**Battery backup module for a storage array**

**Who needs it and why**
- Array operators need it so that a mains failure doesn't lose the write cache. The module charges from the array's bus, then feeds it while the cache is copied to flash.
- A technician swaps it from the aisle with the array running.

**Targets**
- Backup: 12 V ±5 %, 15 A, for at least 100 s
- Recharge from flat: within 4 h
- Mass: at most 1 kg
- Reach into the aisle: at most 40 mm
- Release: one hand, no tool, 5 to 20 N. A module that isn't latched must show it.
- Latch and handle: 100 N pull. Handle: 100 N knock from above or the side.
- Status light visible from the aisle

**The bay (fixed)**
- Opening 69.8 x 43.8 mm, earthed metal walls
- Latch slot in the right wall: 17 mm high at mid-height, 5 mm deep, front edge 3.8 mm behind the bay's front
- Key in the top left corner, 4.4 wide x 4.1 mm high, from 195 mm back to the rear
- Midplane socket for a 1.57 mm card edge, 43 mm wide, 2.54 mm pitch, 8.2 mm above the bay's floor, reaching 410 mm deep
- Two guide sockets for 6 x 4.5 mm pins, 56 mm apart, 5.15 mm above the floor, reaching 416 mm deep

**Environment**
- Air at 0 to 40 °C. The array draws 1.5 l/s through the bay, from midplane to aisle. It may warm by 20 K at most.
- The aisle face must limit radio interference.
- Plastics to UL 94 V-0; battery safety to IEC 62133-2

**Business**
- 30,000 a year
- A middle-priced product: cost matters, but reliability comes first.
- The maker moulds plastics, presses sheet and builds electronics. Moulds may have one side action at most. Assembly is by hand, so wrong fitting must be hard.

**Design reasoning**

Positions are x from the centreline, y back from the front face, and z up from the shell's underside.

## What the bay and the load demand

Backup is 12 V x 15 A = 180 W. I allow 23 W of losses, an estimate still to be tested. Two minutes then take 203 W x 120 s = 6.8 Wh. Power sizes the battery, not energy.

The mechanical cases are 100 N on the catch, 100 N pulling the handle and 100 N knocking it sideways or down.

## Design decisions

**1. Eight 18650 cells: four pairs in series.**
- The pack gives 14.4 V and 4 Ah, or 58 Wh, so one backup uses about 12 %.
- Three in series give 10.8 V. They would need a step-up converter and 203 / 10.8 = 19 A. Four in series need about 14 A and a step-down converter.
- A single string of four would carry 14 A per cell, within the 20 A rating. Pairs halve the current per cell and halve the heat in the cells.

**2. Cells lie lengthwise, above one long board.**
- Laid across, a 65 mm cell fills the 65 mm interior and leaves no room for its connections.
- Lengthwise pairs at 70 mm pitch end near y = 306. That leaves about 90 mm at the rear for the tall converter parts, next to the card edge.
- The cells clear the board by 3.7 mm, enough for low components.

**3. Two moulded shells form a 69 x 43 x 400 mm body.**
- This leaves 0.4 mm a side in the bay.
- A 0.8 mm steel case would weigh about 224 x 400 x 0.8 mm³ x 7.85 g/cm³ = 560 g, against about 230 g for plastic walls. The module would pass 1 kg.
- PC-ABS V0 walls are 2 mm, floor and roof 2.5 mm. The seam is at z = 27.5, with a lapped joint.

**4. The rear end finds its own way in.**
- A 1.2 x 4 mm taper finds the bay's mouth.
- A 4.8 x 4.5 mm rebate passes the key. Upside down, a full corner meets it.
- Two pins lead the card edge by 6 mm. Their 1.5 mm tapers exceed the 0.4 mm float, so they align the bevelled edge and guard it in handling.

**5. A sliding catch with a coil spring.**
- A moulded spring arm was the alternative. At 2 mm thick, 4.5 mm deflection and 1 % strain it needs √(1.5 x 2 x 4.5 / 0.01) = 37 mm of side wall, and the 100 N pull would run through that flexing strip.
- The slider is PA6-GF30 V0. Its catch stands 4 mm proud, and 4.5 mm of travel sinks it 0.5 mm below the shell's side.
- With the module pushed fully away from the slot, the catch still overlaps the bay's wall by 3.2 mm.
- A pull goes through the catch's three ribs into the rear edge of the shell's window, not into the spring. If the ribs share it evenly, the bearing stress is 100 N / (3 x 1.7 x 1.3 mm) = 15 MPa.
- The spring has 0.6 mm wire, 5.5 mm outside diameter and eight active coils, so its rate is about 1.2 N/mm. Compressed 4.5 mm at rest and 9 mm when pressed, it gives 5.4 and 10.8 N.
- The button moves with the catch. If it stays left, the module isn't latched.

**6. Handle and button work in one grip.**
- The handle reaches 33 mm into the aisle, with 24 mm behind it for a finger. A side lug widens the grip to 16 mm.
- The orange button sits to its right, and the thumb pushes it left.
- Each shell carries one arm and half the post. A spigot and a screw join the halves.

**7. A perforated spring-steel face.**
- A moulded grille would pass air but not close the bay electrically.
- The shield is 0.3 mm half-hard stainless 304. Its 36 vents open 740 mm², so 1.5 l/s passes at about 2 m/s.
- Four fingers above and four below stand 1.9 mm proud. They still press by about 1.1 mm when the module lies against the opposite wall.
- Their tips dip 0.5 mm below the shell's surface, so the bay's edge meets a slope and not an end.

**8. The board is fixed in front and free behind.**
- Over the 334 mm between screws, a 30 K rise makes PC-ABS outgrow FR4 by about 0.55 mm. The rear screws and the holder screws stand in 4 mm slots.

**9. The converter waits below the healthy bus.**
- It idles at about 10.9 V behind an ideal diode, under the bus's 11.4 V minimum, so the cells don't carry the host while mains is present.
- The host's warning, or the sag itself, makes it rise to 12 V.
- A second, independent protector guards the cells against overcharge.
- Each cell pair has its own thermistor. Three would leave the first pair unwatched, and the air reaches that pair last and warmest.

**10. Cell pairs fit one way.**
- Negative and positive strips have different tab spacings, with matching board slots. A reversed pair won't enter.

## Making

- **Shells:** injection moulded, pulled vertically. Side openings run out to the seam, so the lower mould needs no slide. The upper has one, for the rear vents.
- **Slider, button and cell holders:** injection moulded, drafted, one side core each for the screw hole.
- **Light pipe:** clear PC from a polished cavity.
- **Shield:** progressive die. Webs of 1.25 mm or more between vents are four times the sheet thickness.
- **Cell strips:** blanked from 0.3 mm nickel silver, the positive ones dimpled first.
- **Washers, pads and labels:** die-cut from self-adhesive sheet.
- **Spring:** coiled stainless wire with closed ends.
- **Board:** four-layer FR4 with a bevelled edge.
- **Bought:** cells, 10 k thermistors and 20 thread-forming screws.

## Assembly

1. Put two cells in a holder, stick on the washers and add the second holder. Lay the pair in the weld jig: its probes read each cell's polarity, and its shutters keep the strips out until both are right. Then glue the holders and weld on both strips.
2. Solder four thermistors to the board, stand the four pairs on it and solder their tabs. Glue the thermistors to the cells and stick on the foam pads.
3. Label the shield. Put the light pipe and slider through it, then fit the button, its screw and the spring.
4. Lower the pack into the lower shell. Drive four board and eight holder screws.
5. Lower the face group. A ramp squeezes the spring into its pocket, and the light pipe's peg enters the board.
6. Close the upper shell. Drive six case screws and the handle screw from below, then add the top labels.

## Check against the brief

| Target | Verdict |
|---|---|
| 15 A for 100 s | Energy met: 58 Wh against 6.8 Wh for 120 s. Full-load run to be tested |
| 12 V ±5 % | Missed briefly if mains fails without warning, and to be tested with one. Without it, the bus sags to about 10.9 V, less the converter's dip under a 15 A step, before it is lifted. To protect the write cache, the idle voltage must exceed 11.4 V by that dip, still to be measured, before release. A healthy bus near its minimum would then draw on the cells, so how low it really runs has to be settled with the array's maker |
| Recharge in 4 h | To be tested; 4 Ah / 1.2 A = 3.3 h, about 3.5 h with the taper |
| Mass 1 kg | Met as drawn: about 750 g, of which 360 g is cells. The board's components come on top and must stay under 250 g |
| Reach 40 mm | Met: 33 mm |
| Release 5 to 20 N | To be tested. About 16 N with the thumb at the button's outer edge and friction of 0.2 |
| One hand, no tool, shows unlatched | Met: the bay holds the button about 3.6 mm left over the last 5 mm of insertion, and further out the gap itself shows |
| Swap with the array running | To be tested. The circuit must limit the inrush and keep a removed module's card edge dead; neither is designed yet |
| 100 N on latch | To be tested. 15 MPa in bearing if the three ribs share the load, but the window's draft lets the lowest touch first. Alone it would bear 45 MPa against the shell's yield of 55; if it dents the edge, the ribs must be thicker |
| 100 N on handle | To be tested. The knock is the worst case, at an estimated 46 MPa against a yield of 55 at room temperature, which falls in exhaust air of up to 53 °C |
| Status light | Brightness to be tested. The lens stands 1.2 mm proud of the shield, clear of the handle |
| Bay fit | Met on nominal sizes: 0.4 mm a side, key and pins as given. The 400 mm shells' bow and shrinkage are still to be measured, and the moulds corrected to suit |
| Air at 0 to 40 °C, rise 20 K | To be tested at both limits. 23 W in 1.5 l/s gives 13 K, if the full module passes that flow |
| Interference | To be tested. The button's slot, 9.7 x 12.6 mm, is the largest hole, but the shield's sides aren't earthed: each leaves a gap of about 3 mm to the bay's wall, over its full height. If they leak, they need fingers too |
| UL 94 V-0 | V0 grades are chosen for shells, slider, button and holders, but the shells' must be listed V-0 at 0.9 mm, the thickness of the seam's laps. The grades of the light pipe, foam pads and labels are still to be chosen |
| IEC 62133-2 | To be tested |
| One side action | Met: none in the lower shell, one in the upper, slider, button and holders |
| Hard to misassemble | Partly met: a finished pair fits the board one way, but a single cell can still go into its holders backwards. The strips would then short it through its neighbour, with a risk of fire, so the weld jig reads each cell's polarity and keeps the strips out until both are right. It must also key the strips by their tabs, as swapped ones would let a pair in backwards |
| Middle price, 30,000 a year | Not costed. Parts, tools and assembly time have to be worked out for that number |

Weak spots:
- The handle's margin in a knock is thin. Deeper arms would take finger room, so wider ones have to be worked out before release.
- The button screw's head stands 0.5 mm out of the button's left side. Its counterbore must go that much deeper.
- The firmware that lifts the output is still to be written.

Neither the higher idle voltage nor the firmware is in the model yet. Nor are the board's components, except the thermistors.

design.py (build123d, millimetres) builds the pieces and their assembly, and ends with product, the parts list, where each made piece names the folder of its shop programs. Its other words: bodies: what moves as one, the first standing still; joins: how the copies of a body hold; joints: a tree, each at 0 in the pose drawn; stops: copies that meet at the end of a range; springs: their two ends; order: each copy with the way it comes from, and how far; show: about six seconds of the product at work; stands: false if it is held, hung or bolted down; mounted: what a wall, door or bench holds; part_of: the larger machine; yearly: how many are made in a year; spec: the ratings, loads, sizes and flows of such a product; tools: tool points with their payload.

FILE: design.py
"""Hot-swap battery backup module for a storage array: 12 V, 180 W, four pairs of 18650 cells."""
import math

from build123d import *


# Case, for the maker's own bay. y runs from the face to the connector.
width, height, length = 69, 43, 400
wall, floor, edge_r, top_edge_r, draft_angle = 2, 2.5, 1, 0.5, 0.5
mid, seam, lap = height / 2, 27.5, 2.5
lead_in, lead_l = 1.2, 4  # taper round the rear end, which finds the bay's mouth
lap_play, lap_l, entry = 0.2, length - lead_l - 2, 0.4  # entry: chamfer on what meets blind as the case is closed
slope = math.tan(math.radians(draft_angle))
play = 0.1
recess_w, recess_y, recess_deep = 52, 29, 0.4
key_w, key_h, key_y = 4.8, 4.5, 191  # rebate that passes the bay's key
window_w, window_y, window_l = 7.4, 12.5, 15
boss_x, boss_ys, boss_d, boss_bore, boss_floor = 26, (44, 204, 374), 9.6, 6.4, 2.5
post_d, post_in, case_hole, case_pilot = 6.2, 1, 3.4, 2.3
post_float = 0.6  # only the front posts locate the upper shell
case_screw_z = seam - post_in - boss_floor
small_bore, small_hole, small_pilot, stud_d = 4.6, 2.4, 1.75, 6
rib, rail_x, rail_y = 1.4, 18.5, 30
grille_pitch, grille_w, grille_h, grille_cols, grille_z = 6, 4.6, 12, 10, 23.5
pin_x, pin_w, pin_h, pin_y, pin_lead = 28, 6, 4.5, length + 16, 1.5  # guide pins: they enter the midplane ahead of the card edge, and guard it
pin_z = floor + pin_h / 2

# Handle
handle_x, handle_w, handle_y, handle_deep, gusset = -2.3, 8, -33, 8.5, 3.5
arm, arm_knee, arm_groove, knee_r, root_r = 5.5, 7.5, 3, 3, 0.8  # the arms deepen towards the post, and are cored
small_gusset = 1.2  # right of the lower arm
nose_h, nose_deep = 3.3, 1.6
lug_x, lug_h, lug_deep, lip_w, lip_deep = -14.7, 19.5, 7.5, 3.5, 1.3
handle_screw, handle_screw_z, spigot_d = (handle_x, handle_y + 4.5), mid - post_in - boss_floor, 4.2

# Shield
sheet, bend_r, shield_w, shield_h, shield_y = 0.3, 0.6, 64.3, 35.4, 0.5
shield_z, fold = floor + 2 * play, bend_r + sheet
flange_w, flange_y = 63.3, 6
vent_x, vent_pitch, vent_w, vent_cols, vent_r = -27.4, 5.35, 4.1, 11, 0.3
row_pitch, vent_h, top_vent_h = 6.85, 5.5, 4
slot_h = row_pitch + vent_h
tall_x, tall_w, tall_gap, side_lip, side_lip_h, foot_lip = 25.6, 4.6, 0.5, 2.8, 9.5, 1.5
notch_w, notch_h = 0.7, 21
finger_xs, finger_w, finger_tip_w, taper_before = [18 * (k - 1.5) for k in range(4)], 4.7, 2.5, 1.5
knee_y, crest_y, finger_angle, finger_r = 12.7, 21.5, 30, 2.5
tip_y, tip_angle = 26.5, 30  # the tip dips into its window, so that the bay's edge cannot get under it
peg_x, peg_y, peg_d, peg_hole, notch_y = 18.5, 3.5, 2, 2.3, 1.7

# Latch: the catch enters a slot in the wall of the bay
catch_y, catch_h, catch_out, catch_land, travel = 4, 16, 4, 1.5, 4.5
ramp_x = width / 2 - 0.7  # the lead-in begins inside the wall
slider_x, slider_t, slider_h, slider_deep, slider_rib, slider_ribs_h = 2, 3, 20, 8.5, 1.8, 12
tongue_x, tongue_w, tongue_h, tongue_y = 14.9, 4.6, 11.4, -8.5
tongue_pilot, stop_x, stop_w = 1.9, slider_x - travel, 3
guide_xs, guide_y, guide_w, guide_l, guide_h = (4, 22.5), 2, 3, 7.5, 14
spring_d, spring_wire, spring_fitted, spring_free, spring_coils = 5.5, 0.6, 16, 20.5, 8
spring_y, spring_x, seat_deep = catch_y + slider_t, slider_x - spring_fitted, 1.5
seat_x, seat_w, seat_l, seat_h = spring_x - 0.25, 3.5, 9.6, mid + 3
spigot_l, seat_ramp, seat_ramp_h = 10, 5, 10  # the ramp squeezes the free spring as the slider is lowered
button_x, button_w, button_h, button_y = 9.3, 9.6, 18.4, -11
button_back = shield_y - 1  # room for the shield, which bows as its fingers are pressed
cap_w, cap_h, cap_t, arrow, arrow_x = 10.8, 19.4, 2.8, 3.8, 14.4
button_screw_x, button_screw_y = 10.6, -5.3

# Light pipe and labels
pipe_z, pipe_w, pipe_h, pipe_proud, collar = 6.2, 4.4, 3, 1.2, 0.7
toe_l, toe_h, pipe_peg_d = 4.2, 2.2, 2
film, cut_r = 0.1, 1
face_label, rating_label, maker_label = (54.5, 5), (49, 69), (31, 60)
label_z = height - recess_deep
face_label_at, rating_label_at, maker_label_at = (3.8, shield_y, 6), (0, 362, label_z), (9, 297, label_z)

# Board: card edge 1.57 thick, fingers at 2.54 pitch
board_w, board_y, board_z, board_t = 62, tip_y + 1, 7, 1.57
board_end, board_top = length - wall - 1.5, board_z + board_t
edge_w, edge_y, edge_pitch, edge_key_x, edge_key_w = 43, length + 10, 2.54, 8.89, 1.9
bevel, bevel_angle = 1.1, 20
pipe_peg_y = board_y + 2.5
board_screws = [(x, y) for y in (56, 390) for x in (-boss_x, boss_x)]
screw_slot, notch_d = (4, 2.6), boss_d + 1.6  # the board is located in front; behind, the shell may grow and shrink
case_screws = [(x, y) for y in boss_ys for x in (-boss_x, boss_x)]

# Cells, IEC 18650 with flat tops, negative ends to the face
cell_d, cell_l, can_l, cell_cap_d, cell_x = 18.4, 65, 64.8, 8, 10
pair_ys = [30 + 70 * k for k in range(4)]
washer_d, washer_hole, washer_t = 17.6, 10, 0.25
socket_d, holder_wall, holder_l, holder_lip, holder_draft = 18.6, 1.5, 8, 1.2, 1
leg_x, leg_w, ear_x, ear_w, ear_t, ear_slot = 19.5, 2.2, 24, 6, 3, (3, small_hole)
holder_span = can_l + washer_t
holder_screws = [at for y in pair_ys for at in ((ear_x, y + holder_l / 2), (-ear_x, y + holder_span - holder_l / 2))]
strip_t, strip_l, strip_h, tail_w, slit = 0.3, 28, 10, 18, (6, 0.8)
minus_tab_x, plus_tab_x, tab_w, tab_slot = 4.2, 5.5, 6, (6.8, 0.8)  # the two spacings key a pair against going in backwards
dimple_d, dimple_h, dimple_pitch = 1.2, 0.3, (2.8, 4.4)  # weld spots that reach through the washer to the cap
dimples = [(x + i * dimple_pitch[0] / 2, j * dimple_pitch[1] / 2) for x in (-cell_x, cell_x) for i in (-1, 1) for j in (-1, 1)]
minus_y, plus_y = -strip_t / 2, cell_l + dimple_h + strip_t / 2  # middle planes of a pair's strips
bead_d, lead_d, lead_pitch, lead_hole = 3, 0.5, 2, 0.8
bead_z = mid - math.sqrt(((cell_d + bead_d) / 2) ** 2 - cell_x**2)
bead_ys = [y + 52 for y in pair_ys]  # towards the converter
pad_size, pad_squeeze = (30, 30, 4), 1.2
pad_z = mid + cell_d / 2 - 0.2

# The fingers are drawn unloaded, and z = 0 lies at the crests of the lower ones.
finger_turn, tip_turn = math.radians(finger_angle), math.radians(tip_angle)
crest_z = shield_z - (crest_y - knee_y) * math.tan(finger_turn)
lift = -crest_z - (finger_r + sheet) * (math.cos((tip_turn - finger_turn) / 2) / math.cos((tip_turn + finger_turn) / 2) - 1)
axis_z = mid + lift

UP = (Align.CENTER, Align.CENTER, Align.MIN)
BACK = (Align.CENTER, Align.MIN)
RIGHT = (Align.MIN, Align.CENTER)
MID = Plane.XY.offset(mid)


def face_plane(y):
    """A sketch plane across the module, in x and z; its normal points to the face."""
    return Plane.XZ.offset(-y)


def drafted(sketch, start, end, angle=draft_angle):
    """A sketch drawn out from start to end along its normal, true to size at start and narrowing from there."""
    normal = sketch.face().normal_at()
    base = sketch.face().moved(Location(normal * start))
    way = normal * math.copysign(1, end - start)
    prism = Solid.extrude(base, way * abs(end - start))
    sides = [f for f in prism.faces() if abs(f.normal_at().dot(way)) < 0.5]
    return prism.draft(sides, Plane(base.center(), z_dir=way), angle)


def block(x, y, size_x, size_y, start, end):
    with BuildSketch() as plan, Locations((x, y)):
        Rectangle(size_x, size_y)
    return drafted(plan.sketch, start, end)


def cone(d, start, end):
    with BuildSketch() as plan:
        Circle(d / 2)
    return drafted(plan.sketch, start, end)


def post(d, start, end):
    """A round post with a chamfered end."""
    solid = cone(d, start, end)
    return solid.chamfer(entry, None, solid.edges().group_by(Axis.Z)[-1])


def outside(rim):
    with BuildSketch() as plan:
        Polygon(*[(s * x, y) for s in (1, -1) for x, y in [(width / 2, 0), (width / 2, length - lead_l), (width / 2 - lead_in, length)][::s]], align=None)
    return drafted(plan.sketch, rim, 0)


def gusset_plan(right):
    """Gussets at 45 degrees on both sides of an arm's root."""
    with BuildSketch() as plan:
        for s, size in ((-1, gusset), (1, right)):
            side = handle_x + s * handle_w / 2
            Polygon(*[(side - s * wall, 0.3), (side - s * wall, -size - wall), (side + s * (size + 0.3), 0.3)][::s], align=None)
    return plan.sketch


def handle_half():
    """Arm, post and finger lug, from the shell's outer face up to mid-height."""
    left, lug_z, rear = handle_x - handle_w / 2, mid - lug_h / 2, handle_y + handle_deep
    with BuildPart() as lug:
        with BuildSketch() as plan:
            back = handle_y + lug_deep
            Polygon((left + 1, handle_y), (left + 1, back), (lug_x + lip_w + lip_deep, back), (lug_x + lip_w, back + lip_deep), (lug_x, back + lip_deep), (lug_x, handle_y), align=None)
            fillet(plan.vertices().group_by(Axis.X)[0], 0.8)
        add(drafted(plan.sketch, mid, 0))
        with BuildSketch(Plane.XZ) as front:
            Polygon((lug_x - 1, mid), (lug_x - 1, lug_z), (left - gusset, lug_z), (left + 1, lug_z - gusset - 1), (left + 1, mid), align=None)
        extrude(front.sketch, amount=width / 2, both=True, mode=Mode.INTERSECT)
    with BuildPart() as handle:
        add(block(handle_x, handle_y / 2 + 1, handle_w, 2 - handle_y, mid, 0))
        chamfer(handle.edges().filter_by(Axis.X).group_by(Axis.Z)[0].sort_by(Axis.Y)[0], nose_deep, nose_h, reference=handle.faces().sort_by(Axis.Z)[0])
        fillet(handle.edges().filter_by(Axis.X).group_by(Axis.Z)[0].sort_by(Axis.Y)[0], 2)
        fillet([e for e in handle.edges() if abs(e.center().X - handle_x) > 1 and e.center().Z < mid - 1 and e.center().Y < 1], edge_r)
        with BuildSketch(Plane.YZ) as opening:  # room for the finger; the arm's end keeps the shield in
            Polygon((rear, mid), (rear + (mid - arm_knee) * slope, arm_knee), (0.3, arm), (0.3, floor), (3, floor), (3, mid), align=None)
            fillet(opening.vertices().group_by(Axis.X)[1], knee_r)
            fillet(opening.vertices().group_by(Axis.Y)[0].sort_by(Axis.X)[0], root_r)
        extrude(amount=width / 2, both=True, mode=Mode.SUBTRACT)
        add(block(handle_x, (rear - gusset) / 2, arm_groove, -rear - gusset - 2 * wall, mid, floor), mode=Mode.SUBTRACT)
        add(lug.part)
        add(block((lug_x + left) / 2 + 0.8, handle_y + lug_deep / 2, left - lug_x - 2.4, lug_deep - 2 * wall, mid, lug_z + wall), mode=Mode.SUBTRACT)  # cored
        with Locations((0, handle_y, mid)):  # the seam between the halves
            Box(width, 0.3, 0.3, rotation=(45, 0, 0), mode=Mode.SUBTRACT)
    return handle.part


def shell_half(rim, corner_r, right_gusset=gusset):
    """What both shells share, lying on its outer face: a trough open at the face, finger windows, latch guides, half the handle."""
    with BuildPart() as shell:
        add(outside(rim))
        fillet([e for e in shell.edges().group_by(Axis.Z)[0] if abs(e.center().X) > 1], corner_r)
        with BuildSketch(Plane.YZ):
            Polygon((length - lead_l, 0), (length, 0), (length, lead_in), align=None)
        extrude(amount=width, both=True, mode=Mode.SUBTRACT)
        add(block(0, length / 2, width - 2 * wall, length + 10, rim, floor), mode=Mode.SUBTRACT)
        with Locations(*[(x, window_y + window_l / 2) for x in finger_xs]):
            Box(window_w, window_l, floor, align=UP, mode=Mode.SUBTRACT)
        with Locations((-peg_x, peg_y, floor), (peg_x, peg_y, floor)):  # pegs for the shield
            Cone(peg_d / 2, peg_d / 3, 1.8, align=UP)
        for x in guide_xs:  # forks in which the slider's edge runs
            add(block(x, guide_y + guide_l / 2, guide_w, guide_l, floor, guide_h))
        add(block((stop_x - stop_w + guide_xs[0]) / 2, catch_y + slider_t / 2, guide_xs[0] - stop_x + stop_w, wall, floor, guide_h))  # end stop, tied to the first fork
        with BuildSketch(Plane.YZ.offset(stop_x)):
            with Locations((catch_y + slider_t / 2, mid - slider_h / 2 - 3 * play)):
                Rectangle(slider_t + 4 * play, slider_h, align=BACK)
            with Locations((catch_y + slider_t / 2, guide_h)):
                Trapezoid(slider_t + 4 * play + 4 * entry, 3 * entry, 45, align=BACK, rotation=180)
        extrude(amount=guide_xs[1] + guide_w - stop_x, mode=Mode.SUBTRACT)
        add(handle_half())
        extrude(gusset_plan(right_gusset), amount=floor, dir=(0, 0, 1))
    return shell.part


def catch_window(top):
    return block(width / 2, catch_y + slider_deep / 2, 4 * wall, slider_deep + 0.7, top, mid - catch_h / 2 - 4 * play)


def screw_wells():
    """Wells for the screw heads, cored from below."""
    wells = [Pos(at) * cone(boss_bore, 0, case_screw_z) for at in case_screws]
    return [*wells, Pos(handle_screw) * cone(small_bore + 0.2, 0, handle_screw_z)]


def spring_seat():
    """A pocket for the spring's end, open upwards, with a ramp above it."""
    with BuildPart() as seat:
        add(block(seat_x, spring_y, seat_w, seat_l, floor, seat_h))
        add(block(spring_x - seat_ramp / 2, flange_y + 1.5, seat_ramp + 2, wall, floor, seat_h + seat_ramp_h))
        with BuildSketch(Plane.YZ.offset(spring_x)), Locations((spring_y, mid + spring_d / 2)):
            SlotCenterToCenter(spring_d, spring_d + 4 * play, rotation=90)
        extrude(amount=2 * seat_deep, mode=Mode.SUBTRACT)
        with BuildSketch(Plane.XZ):
            Polygon((spring_x, seat_h), (spring_x + wall, seat_h), (spring_x + wall, seat_h + seat_ramp_h), (spring_x - seat_ramp, seat_h + seat_ramp_h), align=None)
        extrude(amount=2 * seat_l, both=True, mode=Mode.SUBTRACT)
    return seat.part


def guide_pin():
    """Tapered on all four sides, drafted from its mid-height."""
    with BuildPart() as pin:
        with BuildSketch() as plan:
            Polygon(*[(s * x, y) for s in (1, -1) for x, y in [(pin_w / 2, length - 0.8 * wall), (pin_w / 2, pin_y - lead_l), (pin_w / 2 - pin_lead, pin_y)][::s]], align=None)
        add([drafted(plan.sketch, pin_z, pin_z + s * pin_h / 2) for s in (-1, 1)])
        with BuildSketch(Plane.YZ) as tapers:
            for s in (-1, 1):
                Polygon(*[(y, pin_z + s * z) for y, z in [(pin_y - lead_l, pin_h / 2), (pin_y, pin_h / 2 - pin_lead), (pin_y, pin_h / 2)][::s]], align=None)
        extrude(tapers.sketch, amount=pin_w, both=True, mode=Mode.SUBTRACT)
    return pin.part


def make_lower_shell():
    with BuildPart() as shell:
        add(shell_half(seam, edge_r, small_gusset))
        with BuildSketch(face_plane(lap_l)) as tongues:  # tongues of the lap seam
            with Locations(*[(s * (width / 2 - wall + (wall - lap_play) / 4), seam) for s in (-1, 1)]):
                Rectangle((wall - lap_play) / 2, lap, align=BACK)
            chamfer([tongues.vertices().group_by(Axis.Y)[-1].sort_by(Axis.X)[k] for k in (0, -1)], entry)
        extrude(amount=lap_l)
        add(catch_window(seam + lap), mode=Mode.SUBTRACT)
        with BuildPart():  # sill under the card edge
            add(block(0, length - wall / 2 - 0.2, width - 2 * wall + 0.5, wall, floor - 1, board_z))
        with Locations((-pin_x, 0), (pin_x, 0)):
            add(guide_pin())
        add(spring_seat())
        for x in (-rail_x, rail_x):  # rails under the board
            add(block(x, (rail_y + length - wall / 2) / 2, rib, length - wall / 2 - rail_y, floor, board_z))
        for x, y in case_screws:
            add(Pos(x, y) * cone(boss_d, floor, seam))
            add(block(math.copysign(width / 2 - 1.5 * wall, x), y, 1.5 * wall, rib, floor, seam - 1))
        with Locations(*board_screws, *holder_screws):
            add(cone(stud_d, floor, board_z))
            add(cone(small_pilot, board_z, 1.4), mode=Mode.SUBTRACT)
        add(screw_wells(), mode=Mode.SUBTRACT)
        for x, y in case_screws:
            with Locations((x, y, seam)):
                CounterBoreHole(case_hole / 2, (post_d if y == boss_ys[0] else post_d + post_float) / 2, post_in, seam - case_screw_z)
        with Locations((*handle_screw, mid)):
            CounterBoreHole(small_hole / 2, spigot_d / 2 + play, post_in + play, mid - handle_screw_z)
    return shell.part


def key_rebate():
    return block(-width / 2, key_y + length / 2, 2 * key_w + 0.1, length, 0, key_h)


def grille():
    """Vents at the connector end, as the upper shell lies on its back."""
    with BuildSketch(face_plane(length + 1)) as vents, Locations((0, height - grille_z)):
        with GridLocations(grille_pitch, grille_h + rib, grille_cols, 2):
            Rectangle(grille_w, grille_h)
    return vents.sketch


def make_upper_shell():
    """Built lying on its back, then turned over."""
    rim, reach = height - seam, height - board_z - play
    with BuildPart() as shell:
        add(shell_half(rim, top_edge_r))
        with Locations(*[(s * (width / 2 - wall), lap_l / 2, rim - lap - play) for s in (-1, 1)]):  # rebate of the lap seam
            Box(wall + lap_play, lap_l + 2 * post_float, lap + play, align=UP, mode=Mode.SUBTRACT)
        add(catch_window(rim), mode=Mode.SUBTRACT)
        with BuildPart():  # rear wall, which hangs down to the sill
            add(block(0, length - wall / 2 - 0.4, width - 2 * wall - 3 * play, wall + 0.4, floor - 1, reach))
            add(block(0, length - wall / 2 - 0.4, width - 2 * wall + 0.6, wall + 0.4, floor - 1, rim))
            with Locations((0, length, height - board_top - 2 * play)):
                Box(edge_w + 0.6, 4 * wall, 2 * board_t, align=UP, mode=Mode.SUBTRACT)
            extrude(grille(), amount=2 * wall, mode=Mode.SUBTRACT)
        with BuildPart():
            add(block(-width / 2, key_y - wall + length / 2, 2 * (key_w + wall), length, floor - 1, key_h + wall))
            add(outside(rim), mode=Mode.INTERSECT)
        for x in (-cell_x, cell_x):  # ribs that press the foam pads
            add(block(x, (pair_ys[0] + pair_ys[-1] + cell_l) / 2, rib, pair_ys[-1] + cell_l - pair_ys[0] - 10, floor, height - pad_z - pad_size[2] + pad_squeeze))
        add(block(vent_x, pipe_peg_y, pipe_w, 1.8, floor, height - board_top - toe_h - 3 * play))  # keeps the light pipe's toe down
        for x, y in case_screws:
            add(Pos(x, y) * post(post_d, floor, rim + post_in))
            add(block(math.copysign(width / 2 - 1.8 * wall, x), y, 2.2 * wall, rib, floor, rim - lap - 1))
            add(Pos(x, y) * cone(case_pilot + 0.1, rim + post_in, floor + 1), mode=Mode.SUBTRACT)
        add(Pos(handle_screw) * post(spigot_d, mid, mid + post_in))
        add(Pos(handle_screw) * cone(small_pilot + 0.1, mid + post_in, floor + 1), mode=Mode.SUBTRACT)  # also cores the post
        add(key_rebate(), mode=Mode.SUBTRACT)
        with Locations((0, recess_y + length / 2)):
            Box(recess_w, length, recess_deep, align=UP, mode=Mode.SUBTRACT)
        mirror(about=MID, mode=Mode.REPLACE)
    return shell.part


def shield_openings():
    """Each opening in the shield's face: x, z, width, height."""
    column = [vent_x + vent_pitch * k for k in range(vent_cols)]
    holes = [(x, mid + row_pitch + (row_pitch - vent_h + top_vent_h) / 2, vent_w, top_vent_h) for x in column]
    holes += [(x, mid - 1.5 * row_pitch, vent_w, vent_h) for x in column]
    holes += [(x, mid + s * row_pitch / 2, vent_w, vent_h) for x in column[:7] for s in (-1, 1)]
    holes += [(tongue_x - travel / 2 + play, mid, tongue_w + travel + 6 * play, slot_h + 0.2)]  # for the slider's tongue
    return holes + [(vent_x, pipe_z, pipe_w + 3 * play, pipe_h + 3 * play)]


def flange_notches():
    """Where the spring's seat, the end stop and the latch guides pass the flanges: x, width."""
    left, right = stop_x - stop_w, guide_xs[0] + guide_w / 2
    return [(x, w + 0.8) for x, w in ((seat_x, seat_w), ((left + right) / 2, right - left), (guide_xs[1], guide_w))]


def finger_path():
    """The outer face of a lower finger, in y and z."""
    return [(flange_y, shield_z), (knee_y, shield_z), (crest_y, crest_z), (tip_y, crest_z + (tip_y - crest_y) * math.tan(tip_turn))]


def folded(points, radius, across, plane=Plane.YZ):
    """A strip of the shield's sheet, centred on the plane; points give the face on its right-hand side."""
    with BuildPart() as strip:
        with BuildSketch(plane):
            with BuildLine():
                FilletPolyline(*points, radius=radius)
                offset(amount=sheet, side=Side.LEFT)
            make_face()
        extrude(amount=across / 2, both=True)
    return strip.part

def make_shield():
    with BuildPart() as finger:
        add(folded(finger_path(), (finger_r, finger_r + sheet), finger_w))
        with BuildSketch():
            Polygon(*[(s * w / 2, y) for s in (1, -1) for w, y in [(finger_w, 0), (finger_w, crest_y - taper_before), (finger_tip_w, tip_y + 0.1)][::s]], align=None)
        extrude(amount=floor + 1, both=True, mode=Mode.INTERSECT)
    with BuildPart() as shield:
        add(folded([(shield_y, mid), (shield_y, shield_z), (flange_y, shield_z)], fold, flange_w))
        with Locations((0, shield_y, mid - shield_h / 2)):
            Box(shield_w, sheet, shield_h / 2, align=(Align.CENTER, Align.MIN, Align.MIN))
        with Locations(*[(x, 0) for x in finger_xs]):
            add(finger.part)
        with BuildSketch():
            with Locations((-peg_x, peg_y), (peg_x, peg_y)):
                Circle(peg_hole / 2)
            for x, w in flange_notches():
                with Locations((x, notch_y)):
                    RectangleRounded(w, flange_y, vent_r, align=BACK)
        extrude(amount=2 * floor, mode=Mode.SUBTRACT)
        mirror(about=MID)
        with BuildSketch(face_plane(1)):
            for x, z, w, h in shield_openings():
                with Locations((x, z)):
                    RectangleRounded(w, h, vent_r)
            with Locations((tall_x, mid)):
                Rectangle(tall_w, slot_h)
            with Locations((shield_w / 2, mid)):
                Rectangle(2 * notch_w, notch_h)
        extrude(amount=1, mode=Mode.SUBTRACT)
        x, z = tall_x + tall_w / 2 - fold, mid - slot_h / 2 + fold  # two lips, turned in from the tall slot
        add(folded([(x, shield_y + side_lip), (x, shield_y), (x + 2 * fold, shield_y)], fold, side_lip_h, Plane.XY.offset(mid + (slot_h - side_lip_h) / 2 - tall_gap)))
        add(folded([(shield_y + foot_lip, z), (shield_y, z), (shield_y, z - 2 * fold)], fold, tall_w - 2 * tall_gap, Plane.YZ.offset(tall_x)))
    return shield.part


def make_slider():
    """Origin: x as in the case, the catch's front face at y = 0, mid-height at z = 0."""
    tip, shoulder = width / 2 + catch_out, width / 2 - wall - 0.15
    with BuildPart() as slider:
        with BuildSketch(face_plane(slider_t)):
            with Locations((slider_x, 0)):
                Rectangle(shoulder - slider_x, slider_h, align=RIGHT)
                RectangleRounded(tip - slider_x, catch_h, 2, align=RIGHT)
        extrude(amount=slider_t)
        for x, z in ((slider_x + 0.5, -1), (tall_x, 0), (slider_x + 0.5, 1)):  # ribs, whose ends form the lead-in
            with BuildSketch(Plane.XZ) as section, Locations((x, z * (slider_ribs_h - slider_rib) / 2)):
                Rectangle(tip - x, slider_rib, align=RIGHT)
            add(drafted(section.sketch, -slider_t, -slider_deep))
        with BuildSketch(Plane.XZ) as section, Locations((slider_x, 0)):
            Rectangle(wall, slider_ribs_h + 1, align=RIGHT)
        add(drafted(section.sketch, -slider_t, -slider_deep + 1))
        with Locations((slider_x, slider_t, 0)):  # spigot that guides the spring and keeps it in
            Cylinder(spring_d / 2 - spring_wire - 0.2, spigot_l, rotation=(0, -90, 0), align=UP)
        with BuildSketch(Plane.XZ) as section, Locations((tongue_x, 0)):
            Rectangle(tongue_w, tongue_h)
        add(drafted(section.sketch, 0, catch_y - tongue_y))
        with BuildSketch(Plane.XY) as ramp:
            Polygon((tip, catch_land), (tip, slider_deep), (ramp_x, slider_deep), align=None)
        extrude(ramp.sketch, amount=catch_h, both=True, mode=Mode.SUBTRACT)
        with Locations((tongue_x, button_screw_y - catch_y, 0)):
            Cylinder(tongue_pilot / 2, 2 * tongue_w, rotation=(0, 90, 0), mode=Mode.SUBTRACT)
    return slider.part


def button_bore():
    """Counterbore and hole of the cross screw."""
    with BuildPart() as bore, Locations(Location((button_screw_x, button_screw_y, 0), (0, 90, 0))):
        Cylinder(small_bore / 2, wall, align=(Align.CENTER, Align.CENTER, Align.MAX))
        Cylinder(small_hole / 2, tongue_x - tongue_w / 2 - button_screw_x + 0.1, align=UP)
    return bore.part


def make_button():
    """Origin: x and y as in the case, mid-height at z = 0."""
    neck = button_y + cap_t
    with BuildPart() as button:
        with BuildSketch():
            Polygon((button_x, neck), (button_x + 3.3, button_y), (button_x + cap_w, button_y), (button_x + cap_w, neck), align=None)
        extrude(amount=cap_h / 2, both=True)
        fillet([e for e in button.edges() if e.center().Y < neck - 0.1 and e.center().X > button_x + 0.1], 0.6)
        with BuildSketch(Plane.XZ) as section, Locations((button_x, 0)):
            Rectangle(button_w, button_h, align=RIGHT)
            fillet(section.vertices().group_by(Axis.X)[-1], 0.8)
        add(drafted(section.sketch, -neck, -button_back))
        with BuildSketch(Plane.XZ) as socket, Locations((tongue_x, 0)):  # socket, with a groove for the screw's tip
            Rectangle(tongue_w + 1.5 * play, tongue_h + 2 * play)
            Rectangle(tongue_w / 2 + 0.6, small_hole, align=RIGHT)
        add(drafted(socket.sketch, 0, -tongue_y), mode=Mode.SUBTRACT)
        add(button_bore(), mode=Mode.SUBTRACT)
        with BuildSketch(face_plane(button_y)) as mark:
            Polygon((arrow_x, 0), (arrow_x + arrow, -arrow / 2), (arrow_x + arrow, arrow / 2), align=None)
        extrude(mark.sketch, amount=-0.4, mode=Mode.SUBTRACT)
    return button.part


def make_light_pipe():
    """A lens through the shield, a collar behind it, and a bar that rises to the LED; a peg under its toe stands in the board."""
    back, low, high = shield_y + sheet, pipe_z - pipe_h / 2, pipe_z + pipe_h / 2
    with BuildPart() as pipe:
        with BuildSketch(face_plane(back)), Locations((0, pipe_z)):
            RectangleRounded(pipe_w, pipe_h, 0.6)
        extrude(amount=sheet + pipe_proud)
        with BuildSketch(face_plane(back)), Locations((0, pipe_z)):
            Rectangle(pipe_w + 2 * collar, pipe_h + 2 * collar)
        extrude(amount=-1.2)
        with BuildSketch(Plane.YZ):
            heel, toe = board_y - 1, board_y + toe_l
            Polygon((back, low), (3, low), (heel, board_top), (toe, board_top), (toe, board_top + toe_h), (heel, board_top + toe_h), (3, high), (back, high), align=None)
        extrude(amount=pipe_h / 2, both=True)
        with Locations((0, pipe_peg_y, board_z - 2 * entry)):
            Cylinder(pipe_peg_d / 2, board_t + 2 * entry, align=UP)
        chamfer(pipe.edges().filter_by(GeomType.CIRCLE).filter_by_position(Axis.Y, board_y, toe).sort_by(Axis.Z)[0], entry)
    return pipe.part


def board_holes():
    """The front screws' holes, and the one for the light pipe's peg: x, y, diameter."""
    return [(x, y, small_hole) for x, y in board_screws[:2]] + [(vent_x, pipe_peg_y, pipe_peg_d + 2 * play)]


def board_outline():
    with BuildSketch() as outline:
        with Locations((0, board_y)):
            Rectangle(board_w, board_end - board_y, align=BACK)
            Rectangle(edge_w, edge_y - board_y, align=BACK)
        chamfer(outline.vertices().group_by(Axis.Y)[-1], 1)
        fillet(outline.vertices().filter_by_position(Axis.Y, 0, length), 1)
        with Locations(*[(x + math.copysign(5, x), y) for x, y in case_screws]):
            SlotCenterToCenter(10, notch_d, mode=Mode.SUBTRACT)
        with Locations((edge_key_x, edge_y)):
            SlotCenterToCenter(14, edge_key_w, rotation=90, mode=Mode.SUBTRACT)
    return outline.sketch


def make_board():
    with BuildPart() as board:
        with BuildSketch():
            add(board_outline())
            for x, y, d in board_holes():
                with Locations((x, y)):
                    Circle(d / 2, mode=Mode.SUBTRACT)
            with Locations(*board_screws[2:], *holder_screws):
                SlotOverall(*screw_slot, rotation=90, mode=Mode.SUBTRACT)
            with Locations(*[(s * x, y + dy) for y in pair_ys for x, dy in ((minus_tab_x, minus_y), (plus_tab_x, plus_y)) for s in (-1, 1)]):
                SlotOverall(*tab_slot, mode=Mode.SUBTRACT)
            with Locations(*[(0, y + s * lead_pitch / 2) for y in bead_ys for s in (-1, 1)]):
                Circle(lead_hole / 2, mode=Mode.SUBTRACT)
        extrude(amount=board_t)
        with BuildSketch(Plane.YZ):
            rise = bevel * math.tan(math.radians(bevel_angle))
            Polygon((edge_y - bevel, 0), (edge_y, 0), (edge_y, rise), align=None)
            Polygon((edge_y - bevel, board_t), (edge_y, board_t - rise), (edge_y, board_t), align=None)
        extrude(amount=edge_w, both=True, mode=Mode.SUBTRACT)
    return board.part


def ear_hole():
    with BuildPart() as hole:
        with BuildSketch(Plane.XY.offset(board_top - mid)), Locations((ear_x, holder_l / 2)):
            SlotOverall(*ear_slot, rotation=90)
        extrude(amount=ear_t)
    return hole.part


def make_holder():
    """Two rings on legs, with lips over the cells' ends, and an ear that is screwed down through the board.
    Origin: between the cells at their end; the rings run along +y."""
    ring_d, sole = socket_d + 2 * holder_wall, board_top - mid
    with BuildPart() as holder:
        with BuildSketch(Plane.XZ) as section:
            with Locations((-cell_x, 0), (cell_x, 0)):
                Circle(ring_d / 2)
            with Locations((-leg_x, sole), (leg_x, sole)):
                Rectangle(leg_w, -sole - 1, align=BACK)
        add(drafted(section.sketch, 0, -holder_l, holder_draft))
        with BuildSketch(Plane.XZ) as bore:
            Circle(socket_d / 2 + holder_l * math.tan(math.radians(holder_draft)))
        with Locations((-cell_x, 0), (cell_x, 0)):
            add(drafted(bore.sketch, -holder_l, 0, holder_draft), mode=Mode.SUBTRACT)
        with BuildSketch(Plane.XZ) as ear, Locations((leg_x, sole)):
            Rectangle(ear_x + ear_w / 2 - leg_x, ear_t, align=Align.MIN)
        add(drafted(ear.sketch, 0, -holder_l))
        add(ear_hole(), mode=Mode.SUBTRACT)
        with BuildSketch(Plane.XZ) as lips:
            with Locations((-cell_x, 0), (cell_x, 0)):
                Circle(ring_d / 2)
            Rectangle(width, strip_h + 2, mode=Mode.SUBTRACT)
            Rectangle(tail_w + 2, ring_d, align=(Align.CENTER, Align.MAX), mode=Mode.SUBTRACT)
        extrude(lips.sketch, amount=holder_lip)
    return holder.part


def strip_outline(tab_x):
    """A strip's corners: x, y and radius."""
    shoulder, end, root = board_top - mid, board_z - mid - 1, strip_l / 2 - slit[0]
    half = [(strip_l / 2, strip_h / 2, 1), (strip_l / 2, slit[1] / 2, 0.3), (root, slit[1] / 2, 0.3), (root, -slit[1] / 2, 0.3), (strip_l / 2, -slit[1] / 2, 0.3), (strip_l / 2, -strip_h / 2, 1),
            (tail_w / 2, -strip_h / 2, 1), (tail_w / 2, shoulder, 0.2), (tab_x + tab_w / 2, shoulder, 0.2), (tab_x + tab_w / 2, end, 0.5), (tab_x - tab_w / 2, end, 0.5), (tab_x - tab_w / 2, shoulder, 0.5)]
    return half[::-1] + [(-x, y, r) for x, y, r in half]


def make_strip(tab_x=minus_tab_x):
    """A bar with slit weld ends across a pair of cells, and a tail with two tabs for the board."""
    with BuildPart() as strip:
        with BuildSketch():
            with BuildLine():
                FilletPolyline(*[c[:2] for c in strip_outline(tab_x)], radius=[c[2] for c in strip_outline(tab_x)], close=True)
            make_face()
        extrude(amount=strip_t)
    return strip.part


def make_positive_strip():
    with BuildPart() as strip:
        add(make_strip(plus_tab_x))
        for z, mode in ((strip_t, Mode.ADD), (0, Mode.SUBTRACT)):
            with Locations(*[(x, y, z) for x, y in dimples]):
                Cone(dimple_d / 2 + dimple_h, dimple_d / 2, dimple_h, align=UP, mode=mode)
    return strip.part


def make_washer():
    with BuildPart() as washer:
        Cylinder(washer_d / 2, washer_t, align=UP)
        Hole(washer_hole / 2)
    return washer.part


def make_flat(size_x, size_y, thickness):
    """A die-cut pad or label."""
    with BuildPart() as flat:
        with BuildSketch():
            RectangleRounded(size_x, size_y, cut_r)
        extrude(amount=thickness)
    return flat.part


def make_pad():
    return make_flat(*pad_size)


def make_face_label():
    return make_flat(*face_label, film)


def make_rating_label():
    return make_flat(*rating_label, film)


def make_maker_label():
    return make_flat(*maker_label, film)


def make_spring():
    with BuildPart() as spring:
        Cylinder(spring_d / 2, spring_fitted, align=UP)
        Hole(spring_d / 2 - spring_wire)
    return spring.part


def make_cell():
    with BuildPart() as cell:
        Cylinder(cell_d / 2, can_l, align=UP)
        chamfer(cell.edges().filter_by(GeomType.CIRCLE), 0.5, 0.4)
        Cylinder(cell_cap_d / 2, cell_l, align=UP)
    return cell.part


def make_thermistor():
    with BuildPart() as thermistor:
        Sphere(bead_d / 2)
        with Locations((0, -lead_pitch / 2), (0, lead_pitch / 2)):
            Cylinder(lead_d / 2, bead_z - board_z + 1, align=(Align.CENTER, Align.CENTER, Align.MAX))
    return thermistor.part


def make_screw(d, long, head_d, head_h):
    """Pan-head thread-forming screw with a cross recess."""
    with BuildPart() as screw:
        with BuildSketch(Plane.XZ):
            Polygon((0, -long), (0.1 * d, -long), (d / 2, 0.8 * d - long), (d / 2, 0), (head_d / 2, 0), (head_d / 2, 0.58 * head_h), (head_d / 3, head_h), (0, head_h), align=None)
        revolve(axis=Axis.Z)
        with Locations((0, 0, head_h)), PolarLocations(0, 2, angular_range=180):
            Box(d, d / 5, head_h, mode=Mode.SUBTRACT)
    return screw.part


if __name__ == "__main__":
    cell, washer, holder, pad, thermistor = make_cell(), make_washer(), make_holder(), make_pad(), make_thermistor()
    strip, positive_strip = make_strip(), make_positive_strip()
    case_screw, small_screw, long_screw = make_screw(2.9, 13, 5.5, 2.4), make_screw(2.2, 6.5, 4.2, 1.8), make_screw(2.2, 9.5, 4.2, 1.8)
    cells_at = [(x, y) for y in pair_ys for x in (-cell_x, cell_x)]
    assembly = Compound(children=[
        Location((0, 0, 0)) * make_lower_shell(),  # Lower shell-1
        Location((0, 0, 0)) * make_upper_shell(),  # Upper shell-1
        Location((0, 0, 0)) * make_shield(),  # Shield-1
        Location((0, catch_y, mid)) * make_slider(),  # Latch slider-1
        Location((0, 0, mid)) * make_button(),  # Release button-1
        Location((button_screw_x, button_screw_y, mid), (0, -90, 0)) * small_screw,  # Button screw-1
        Location((spring_x, spring_y, mid), (0, 90, 0)) * make_spring(),  # Latch spring-1
        Location((vent_x, 0, 0)) * make_light_pipe(),  # Light pipe-1
        Location((0, 0, board_z)) * make_board(),  # Board-1
        *[Location((x, y, mid), (-90, 0, 0)) * cell for x, y in cells_at],  # Cell
        *[Location((x, y + can_l, mid), (-90, 0, 0)) * washer for x, y in cells_at],  # Insulating washer
        *[Location((0, y + dy, mid), (0, 0, turn)) * holder for y in pair_ys for dy, turn in ((0, 0), (holder_span, 180))],  # Cell holder
        *[Location((0, y + minus_y + strip_t / 2, mid), (90, 0, 0)) * strip for y in pair_ys],  # Cell strip
        *[Location((0, y + plus_y + strip_t / 2, mid), (90, 0, 0)) * positive_strip for y in pair_ys],  # Positive strip
        *[Location((0, y, bead_z)) * thermistor for y in bead_ys],  # Thermistor
        *[Location((0, y + cell_l / 2, pad_z)) * pad for y in pair_ys],  # Foam pad
        *[Location((x, y, board_top)) * small_screw for x, y in board_screws],  # Board screw
        *[Location((x, y, board_top + ear_t)) * long_screw for x, y in holder_screws],  # Holder screw
        *[Location((x, y, case_screw_z), (180, 0, 0)) * case_screw for x, y in case_screws],  # Case screw
        Location((*handle_screw, handle_screw_z), (180, 0, 0)) * long_screw,  # Handle screw-1
        Location(face_label_at, (90, 0, 0)) * make_face_label(),  # Face label-1
        Location(rating_label_at) * make_rating_label(),  # Rating label-1
        Location(maker_label_at) * make_maker_label(),  # Maker label-1
    ])
    assembly.move(Location((0, 0, lift)))


def copies(name, count):
    return [f"{name}-{k + 1}" for k in range(count)]


def pair_of(name, k):
    return [f"{name}-{2 * k + 1}", f"{name}-{2 * k + 2}"]


def put(names, way, far):
    return {"put": names, "from": way, "travel": far}


ABOVE, BELOW, FRONT, REAR, LEFT = [0, 0, 1], [0, 0, -1], [0, -1, 0], [0, 1, 0], [-1, 0, 0]
joins = [["Face label-1", "Shield-1", "glue"], ["Rating label-1", "Upper shell-1", "glue"], ["Maker label-1", "Upper shell-1", "glue"]]
pair_groups = []
for k in range(len(pair_ys)):
    cells, washers, holders = (pair_of(name, k) for name in ("Cell", "Insulating washer", "Cell holder"))
    strips = [f"Cell strip-{k + 1}", f"Positive strip-{k + 1}"]
    joins += [[w, c, "glue"] for w, c in zip(washers, cells)] + [[h, c, "glue"] for h in holders for c in cells] + [[f"Foam pad-{k + 1}", c, "glue"] for c in cells]
    joins += [[s, c, "weld"] for s in strips for c in cells] + [[s, "Board-1", "solder"] for s in strips]  # twin-electrode resistance welds, from one side
    pair_groups.append({"group": f"pair {k + 1}", "steps": [{"put": holders[:1]}, put(cells, REAR, 15), put(washers, REAR, 10), put(holders[1:], REAR, 15), put(strips[:1], FRONT, 10), put(strips[1:], REAR, 10)]})
for k, name in enumerate(copies("Thermistor", 4)):
    joins += [[name, "Board-1", "solder"], [name, pair_of("Cell", k)[0], "glue"]]

product = {
    "name": "Storage array battery backup module",
    "yearly": 30000,
    "part_of": "storage array",
    "stands": False,
    "mounted": ["Lower shell-1"],  # nothing is bolted: the bay guides both shells, and the catch keeps them in
    "pieces": {
        "Lower shell": {"folder": "lower_shell", "material": "PC-ABS V0", "finish": "#23282d plastic"},
        "Upper shell": {"folder": "upper_shell", "material": "PC-ABS V0", "finish": "#23282d plastic"},
        "Shield": {"folder": "shield", "material": "stainless steel 304", "finish": "stainless steel"},  # half-hard strip, whose fingers spring against the bay
        "Latch slider": {"folder": "latch_slider", "material": "PA6-GF30 V0", "finish": "#23282d plastic"},
        "Release button": {"folder": "release_button", "material": "PC-ABS V0", "finish": "#d9620a plastic"},
        "Latch spring": {"folder": "latch_spring", "material": "stainless steel 304", "finish": "stainless steel"},  # spring-hard wire
        "Light pipe": {"folder": "light_pipe", "material": "PC", "finish": "clear"},
        "Board": {"folder": "board", "material": "FR4", "finish": "green plastic"},
        "Cell holder": {"folder": "cell_holder", "material": "PC-ABS V0", "finish": "black plastic"},
        "Cell strip": {"folder": "cell_strip", "material": "nickel silver", "finish": "nickel"},
        "Positive strip": {"folder": "positive_strip", "material": "nickel silver", "finish": "nickel"},
        "Insulating washer": {"folder": "insulating_washer", "material": "card", "finish": "#5f7f6a paper"},  # vulcanised fibre
        "Foam pad": {"folder": "foam_pad", "material": "foam", "finish": "dark grey foam"},  # a flame-retardant grade
        "Face label": {"folder": "face_label", "material": "PET", "finish": "white plastic"},
        "Rating label": {"folder": "rating_label", "material": "PET", "finish": "light grey plastic"},
        "Maker label": {"folder": "maker_label", "material": "PET", "finish": "white plastic"},
        "Cell": {"bought": "lithium-ion cell 18650, 3.6 V 2 Ah 20 A", "material": "nickel-plated steel", "finish": "#34434f paint", "grams": 45},
        "Thermistor": {"bought": "NTC thermistor 10k, epoxy bead 3 mm", "finish": "black plastic", "material": "epoxy", "grams": 0.1},
        "Case screw": {"bought": "TAPPING 2.9x13"},
        "Handle screw": {"bought": "TAPPING 2.2x9.5"},
        "Board screw": {"bought": "TAPPING 2.2x6.5"},
        "Holder screw": {"bought": "TAPPING 2.2x9.5"},
        "Button screw": {"bought": "TAPPING 2.2x6.5"},
    },
    "bodies": {"case": ["Lower shell-1"], "latch": ["Latch slider-1", "Release button-1", "Button screw-1"]},
    "joins": joins,
    "joints": [{"name": "release", "type": "slide", "on": "case", "moves": "latch", "at": [tongue_x, catch_y + slider_t / 2, axis_z], "axis": LEFT, "range": [0, travel]}],
    "stops": [{"joint": "release", "at": 0, "between": ["Latch slider-1", "Lower shell-1"]}, {"joint": "release", "at": travel, "between": ["Latch slider-1", "Lower shell-1"]}],  # the upper shell has the same two stops
    "springs": [{"copy": "Latch spring-1", "from": ["case", [spring_x, spring_y, axis_z]], "to": ["latch", [slider_x, spring_y, axis_z]]}],
    "order": [
        *pair_groups,
        {"group": "pack", "steps": [{"put": ["Board-1"]}, put(copies("Thermistor", 4), ABOVE, 10), *[put([f"@{g['group']}"], ABOVE, 30) for g in pair_groups], put(copies("Foam pad", 4), ABOVE, 10)]},
        {"group": "face", "steps": [{"put": ["Shield-1"]}, put(["Face label-1"], FRONT, 10), put(["Light pipe-1"], REAR, 30), put(["Latch slider-1"], REAR, 40),
                                    put(["Release button-1"], FRONT, 15), put(["Button screw-1"], LEFT, 12), put(["Latch spring-1"], LEFT, 12)]},
        {"put": ["Lower shell-1"]},
        put(["@pack"], ABOVE, 40),
        put([*copies("Board screw", 4), *copies("Holder screw", 8)], ABOVE, 35),
        put(["@face"], ABOVE, 45),
        put(["Upper shell-1"], ABOVE, 45),
        put([*copies("Case screw", 6), "Handle screw-1"], BELOW, 45),
        put(["Rating label-1", "Maker label-1"], ABOVE, 10),
    ],
    "show": [{"light": True, "seconds": 1}, {"move": {"release": travel}, "seconds": 1.5}, {"move": {"release": 0}, "seconds": 0.5},
             {"move": {"release": travel}, "seconds": 1.5}, {"move": {"release": 0}, "seconds": 0.5}, {"light": True, "seconds": 1}],
    "spec": {
        "size": [width + catch_out, pin_y - handle_y, None], "grams": 750, "volts": 12, "watts": 180,  # output for two minutes, from a pack of 14.4 V and 4 Ah
        "swap": {"pull": FRONT, "grip": "Upper shell-1", "release": "release", "tools": False},  # the grip is the handle, half of which is on each shell
        "air": {"in": REAR, "watts": 23, "rise": 15},  # at most, during backup: cells and strips 12, converter 6, switches, fuses and copper 5
        "amps": {"Cell strip-1": 15, "Positive strip-1": 15},
        "work": [{"drive": "release", "by": "finger", "out": "release", "travel": travel}],
        "loads": [{"on": "Latch slider-1", "newtons": 100, "way": REAR, "at": [width / 2 + catch_out / 2, catch_y, axis_z]},
                  {"on": "Upper shell-1", "newtons": 100, "way": FRONT, "at": [handle_x, handle_y + handle_deep, axis_z + 3]},
                  *[{"on": "Upper shell-1", "newtons": 100, "way": way, "at": [handle_x, handle_y + handle_deep / 2, axis_z + 3]} for way in (BELOW, LEFT)],  # a knock on the handle
                  {"joint": "release", "newtons": 100}],
    },
}
